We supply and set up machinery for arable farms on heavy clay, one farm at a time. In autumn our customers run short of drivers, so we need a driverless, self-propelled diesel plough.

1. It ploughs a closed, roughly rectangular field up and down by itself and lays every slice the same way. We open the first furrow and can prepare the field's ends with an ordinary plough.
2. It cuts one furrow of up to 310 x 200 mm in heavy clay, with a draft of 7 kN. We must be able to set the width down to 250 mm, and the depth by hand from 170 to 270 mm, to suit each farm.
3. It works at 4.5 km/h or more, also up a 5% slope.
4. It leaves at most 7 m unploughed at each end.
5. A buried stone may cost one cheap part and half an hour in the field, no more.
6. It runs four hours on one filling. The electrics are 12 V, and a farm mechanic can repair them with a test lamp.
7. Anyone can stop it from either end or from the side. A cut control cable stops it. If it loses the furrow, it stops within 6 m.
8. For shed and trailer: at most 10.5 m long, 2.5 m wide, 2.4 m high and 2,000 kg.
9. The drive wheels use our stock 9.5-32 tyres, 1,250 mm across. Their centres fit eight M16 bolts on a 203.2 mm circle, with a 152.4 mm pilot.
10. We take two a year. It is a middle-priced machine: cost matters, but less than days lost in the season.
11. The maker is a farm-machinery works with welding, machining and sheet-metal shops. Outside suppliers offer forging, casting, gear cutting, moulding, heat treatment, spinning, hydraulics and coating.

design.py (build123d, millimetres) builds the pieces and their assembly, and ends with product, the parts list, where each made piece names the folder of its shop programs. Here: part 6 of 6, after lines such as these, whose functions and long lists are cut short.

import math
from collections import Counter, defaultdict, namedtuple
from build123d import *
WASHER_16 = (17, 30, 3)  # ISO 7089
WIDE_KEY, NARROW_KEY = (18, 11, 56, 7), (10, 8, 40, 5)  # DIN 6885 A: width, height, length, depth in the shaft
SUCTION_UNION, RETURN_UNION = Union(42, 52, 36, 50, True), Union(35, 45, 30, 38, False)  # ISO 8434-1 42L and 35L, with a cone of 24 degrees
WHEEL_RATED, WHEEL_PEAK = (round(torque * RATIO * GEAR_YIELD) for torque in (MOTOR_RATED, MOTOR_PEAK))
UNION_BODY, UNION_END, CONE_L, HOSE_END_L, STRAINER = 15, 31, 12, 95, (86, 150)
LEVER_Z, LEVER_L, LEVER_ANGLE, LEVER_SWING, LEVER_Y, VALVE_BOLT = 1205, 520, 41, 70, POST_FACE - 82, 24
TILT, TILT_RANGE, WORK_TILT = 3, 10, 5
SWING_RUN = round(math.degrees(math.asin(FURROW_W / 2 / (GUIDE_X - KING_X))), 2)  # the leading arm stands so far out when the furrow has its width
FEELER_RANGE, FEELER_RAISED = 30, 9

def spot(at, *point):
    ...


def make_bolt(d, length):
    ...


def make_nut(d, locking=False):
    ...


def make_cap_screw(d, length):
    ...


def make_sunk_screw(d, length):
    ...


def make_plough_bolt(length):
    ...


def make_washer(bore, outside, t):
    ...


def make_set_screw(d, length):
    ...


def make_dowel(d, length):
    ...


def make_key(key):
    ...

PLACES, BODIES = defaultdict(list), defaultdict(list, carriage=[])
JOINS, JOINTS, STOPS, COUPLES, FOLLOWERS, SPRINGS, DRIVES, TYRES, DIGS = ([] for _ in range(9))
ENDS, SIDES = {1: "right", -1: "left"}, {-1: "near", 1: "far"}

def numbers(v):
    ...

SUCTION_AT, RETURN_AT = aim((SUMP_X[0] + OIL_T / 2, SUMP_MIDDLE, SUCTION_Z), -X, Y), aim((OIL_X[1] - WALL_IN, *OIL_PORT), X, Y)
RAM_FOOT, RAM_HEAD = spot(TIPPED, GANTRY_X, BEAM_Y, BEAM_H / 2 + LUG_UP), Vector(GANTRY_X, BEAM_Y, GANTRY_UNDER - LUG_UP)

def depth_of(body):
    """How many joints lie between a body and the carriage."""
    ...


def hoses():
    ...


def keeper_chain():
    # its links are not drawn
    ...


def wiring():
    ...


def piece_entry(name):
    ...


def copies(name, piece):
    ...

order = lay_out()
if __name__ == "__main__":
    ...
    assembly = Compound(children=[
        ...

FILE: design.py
        *copies("Bolt M16x60", make_bolt(16, 60)),  # Bolt M16x60
        *copies("Bolt M16x120", make_bolt(16, 120)),  # Bolt M16x120
        *copies("Bolt M16x130", make_bolt(16, 130)),  # Bolt M16x130
        *copies("Bolt M20x45", make_bolt(20, 45)),  # Bolt M20x45
        *copies("Bolt M20x55", make_bolt(20, 55)),  # Bolt M20x55
        *copies("Bolt M20x70", make_bolt(20, 70)),  # Bolt M20x70
        *copies("Cap screw M5x40", make_cap_screw(5, 40)),  # Cap screw M5x40
        *copies("Cap screw M12x35", make_cap_screw(12, 35)),  # Cap screw M12x35
        *copies("Cap screw M12x65", make_cap_screw(12, 65)),  # Cap screw M12x65
        *copies("Cap screw M20x30", make_cap_screw(20, 30)),  # Cap screw M20x30
        *copies("Dowel 6x36", make_dowel(6, 36)),  # Dowel 6x36
        *copies("Dowel 12x70", make_dowel(12, 70)),  # Dowel 12x70
        *copies("Dowel 16x50", make_dowel(16, 50)),  # Dowel 16x50
        *copies("Key 10x8", make_key(NARROW_KEY)),  # Key 10x8
        *copies("Key 18x11", make_key(WIDE_KEY)),  # Key 18x11
        *copies("Lock nut M6", make_nut(6, locking=True)),  # Lock nut M6
        *copies("Lock nut M8", make_nut(8, locking=True)),  # Lock nut M8
        *copies("Lock nut M10", make_nut(10, locking=True)),  # Lock nut M10
        *copies("Lock nut M12", make_nut(12, locking=True)),  # Lock nut M12
        *copies("Lock nut M16", make_nut(16, locking=True)),  # Lock nut M16
        *copies("Lock nut M20", make_nut(20, locking=True)),  # Lock nut M20
        *copies("Nut M12", make_nut(12)),  # Nut M12
        *copies("Nut M16", make_nut(16)),  # Nut M16
        *copies("Plough bolt M12x30", make_plough_bolt(30)),  # Plough bolt M12x30
        *copies("Plough bolt M12x35", make_plough_bolt(35)),  # Plough bolt M12x35
        *copies("Plough bolt M12x40", make_plough_bolt(40)),  # Plough bolt M12x40
        *copies("Plough bolt M12x50", make_plough_bolt(50)),  # Plough bolt M12x50
        *copies("Set screw M8x20", make_set_screw(8, 20)),  # Set screw M8x20
        *copies("Set screw M10x12", make_set_screw(10, 12)),  # Set screw M10x12
        *copies("Set screw M12x40", make_set_screw(12, 40)),  # Set screw M12x40
        *copies("Shear bolt M10x120", make_bolt(10, 120)),  # Shear bolt M10x120
        *copies("Shear bolt M6x35", make_bolt(6, 35)),  # Shear bolt M6x35
        *copies("Sunk screw M5x12", make_sunk_screw(5, 12)),  # Sunk screw M5x12
        *copies("Sunk screw M10x35", make_sunk_screw(10, 35)),  # Sunk screw M10x35
        *copies("Washer M16", make_washer(*WASHER_16)),  # Washer M16
    ])
    product = {
        "name": "Driverless two-way tipping plough",
        "yearly": 2,
        "pieces": {name: piece_entry(name) for name in PLACES},
        "bodies": dict(BODIES),
        "joins": JOINS,
        "joints": sorted(JOINTS, key=lambda joint: depth_of(joint["on"])),
        "stops": STOPS,
        "loops": [{"between": ["piston", "tilt"], "at": numbers(RAM_FOOT), "axis": [0, 1, 0]}],
        "couples": COUPLES,
        "followers": FOLLOWERS,
        "springs": SPRINGS,
        "drives": DRIVES,
        "rolls": {"along": [1, 0, 0], "wheels": TYRES},
        "digs": DIGS,
        "tools": [{"on": f"{hand} share-1", "at": numbers(PLACES[hand + " share"][0].position), "payload_kg": 60} for hand in ("Left", "Right")],
        # 12 V rail: battery 88 Ah, charged by the generator (13 A). Every control cable has its own return core; the frame carries no current.
        #   Starter, 400 A: 50 mm2 from the plus post to its solenoid, 50 mm2 from the minus post to the crankcase.
        #   Relay unit, with a fuse for each circuit. Each of its keyed sockets takes one cable:
        #   lower row: start wire; fuel solenoid (1 A) with the oil pressure and temperature switches; left stop wand; plus, through the 40 A main fuse;
        #     minus, to the battery's post; generator;
        #   middle row: dash instruments, lamps and switches (dash light, lamp test, horn); overrun switch; left and right end stop button, each with
        #     the reversing switch of its arm; left and right steering switch, with bows over the hinge;
        #   upper row: the hand valve's switch; stop button with start key and hand switches, and through it the horn (3 A); right stop wand; the pilot
        #     valve's run, travel, tipping and steering section (2.5 A each).
        # Stop: the three buttons, wands, overrun and engine switches lie in series with a holding relay, which feeds the fuel solenoid and the pilot valve.
        #   This chain loops out through both arm cables, both reversing switches' leads, both steering switches' cables and those of the pilot valve's
        #   four sections, on two cores that are linked at the far end. If anything opens or a cable is cut, the spools spring back:
        #   the pump is unloaded, the motors' spool shuts and the brakes close, while the engine runs down. The button on the trailing arm is struck
        #   from behind the machine, 2.6 m from the tyres.
        # Start: the starter turns and the holding relay sets only with the hand lever at stop. The key bridges the oil pressure and overrun switches while
        #   it is turned. At creep the hand switches, and only they, drive, steer and tip while they are held. At run they are dead; the horn sounds for 5 s,
        #   and then the run spool opens.
        # Work: a latching relay keeps the direction, and only the switches of the leading arm are live. Below its first step the steering switch turns the
        #   carriage toward the land, beyond its second toward the ploughed side. The reversing switch's first step holds it straight and sounds the horn; its
        #   second throws the relay over, which reverses both motors and tips the beam. The arm that has trailed in the new furrow now leads and stands in
        #   toward the land, so the carriage steers over by one furrow. The cross furrows are opened 600 wide, with their slices thrown outward.
        # Watch: a time relay drops the holding relay after 3 s, and only a reversal resets it. Two switches start it, each by itself: the reversing switch's
        #   first step, and the overrun switch's first step once it has closed for 0.5 s, which tells from the arms alone that the guide wheels have left
        #   the furrow. A second time relay, set to the field's length, does the same if a pass lasts too long. A third bridges the overrun switch's
        #   first step for 6 s after each reversal, until the wheels that now trail have come down into the new furrow; its second step stays live.
        # Oil, 175 bar, 85 l/min: sump, strainer, pump, valve bank, cooler, the bank's outlet, filter, tank. The bank's sections, from the left:
        #   steering, which bleeds 15% from one motor's line or the other's and has the near motor's ports; tipping; travel, whose one spool reverses both motors
        #   ahead of the flow divider, with the far motor's ports; inlet, which keeps 15 bar for the pilot valve and takes its drain; run, which loads the
        #   pump and releases both brakes; outlet, where the hand valve vents the relief valve at stop. Spare ports are plugged.
        #   Thrown one way the run spool passes all the oil, 1.39 m/s; thrown the other, 12 l/min through the creep regulator, 0.2 m/s.
        #   The cylinder is fed through the reducing valve, 7 kNm each way, and its flow regulators, 7 degrees a second. With 1.1 kNm of soil on the board
        #   that holds the body down against 4.8 kNm of draft and 2 kNm from the coulter. The rest lies on the depth wheel, the beam's stop: 0.5 kN at the
        #   greatest draft, 2.8 kN with none. Where the ground lifts it the valve lets the oil back. With the tipping spool centred the beam stays where it is.
        # Hoses and cables are drawn without their ties, and without end fittings other than those on the oil tank
        "cables": hoses() + wiring() + [keeper_chain()],
        "order": order,
        "show": [{"move": {"hand lever": LEVER_SWING, "tilt": TILT - WORK_TILT, "right crank": 720, "left crank": 720, "crankshaft": 360}, "seconds": 0.7},
                 {"move": {"roll": 1200, "right swing": SWING_RUN, "left swing": -SWING_RUN, "crankshaft": 1440}, "seconds": 1.6},
                 {"move": {"right arm": -4, "right feeler": 15}, "seconds": 0.6},
                 {"move": {"tilt": TILT + WORK_TILT, "right arm": 0, "right feeler": -FEELER_RAISED, "left feeler": FEELER_RAISED}, "seconds": 1.2},
                 {"move": {"roll": 0, "right swing": -SWING_RUN, "left swing": SWING_RUN, "crankshaft": 2880}, "seconds": 1.6},
                 {"move": {"left arm": -4, "left feeler": FEELER_RAISED + 15}, "seconds": 0.6}],
        "spec": {"grams": 1950000,
                 "volts": 12,
                 "flows": [{"of": "oil", "bar": 0, "in": numbers(spot(RETURN_AT, 0, 0, UNION_BODY)), "out": numbers(spot(SUCTION_AT, 0, 0, UNION_BODY)),
                            "bore": RETURN_UNION.bore}],  # through the tank and its sump; the rest of the circuit lies in hoses and bought units
                 "loads": [{"on": "Left share-1", "newtons": 7000, "way": [-1, 0, 0]},  # draft of a furrow 310 x 200 in heavy clay
                           *[{"joint": side + " wheel", "newton_metres": WHEEL_RATED} for side in SIDES.values()], {"in": "Standpipe-1", "bar": 175}]},
    }
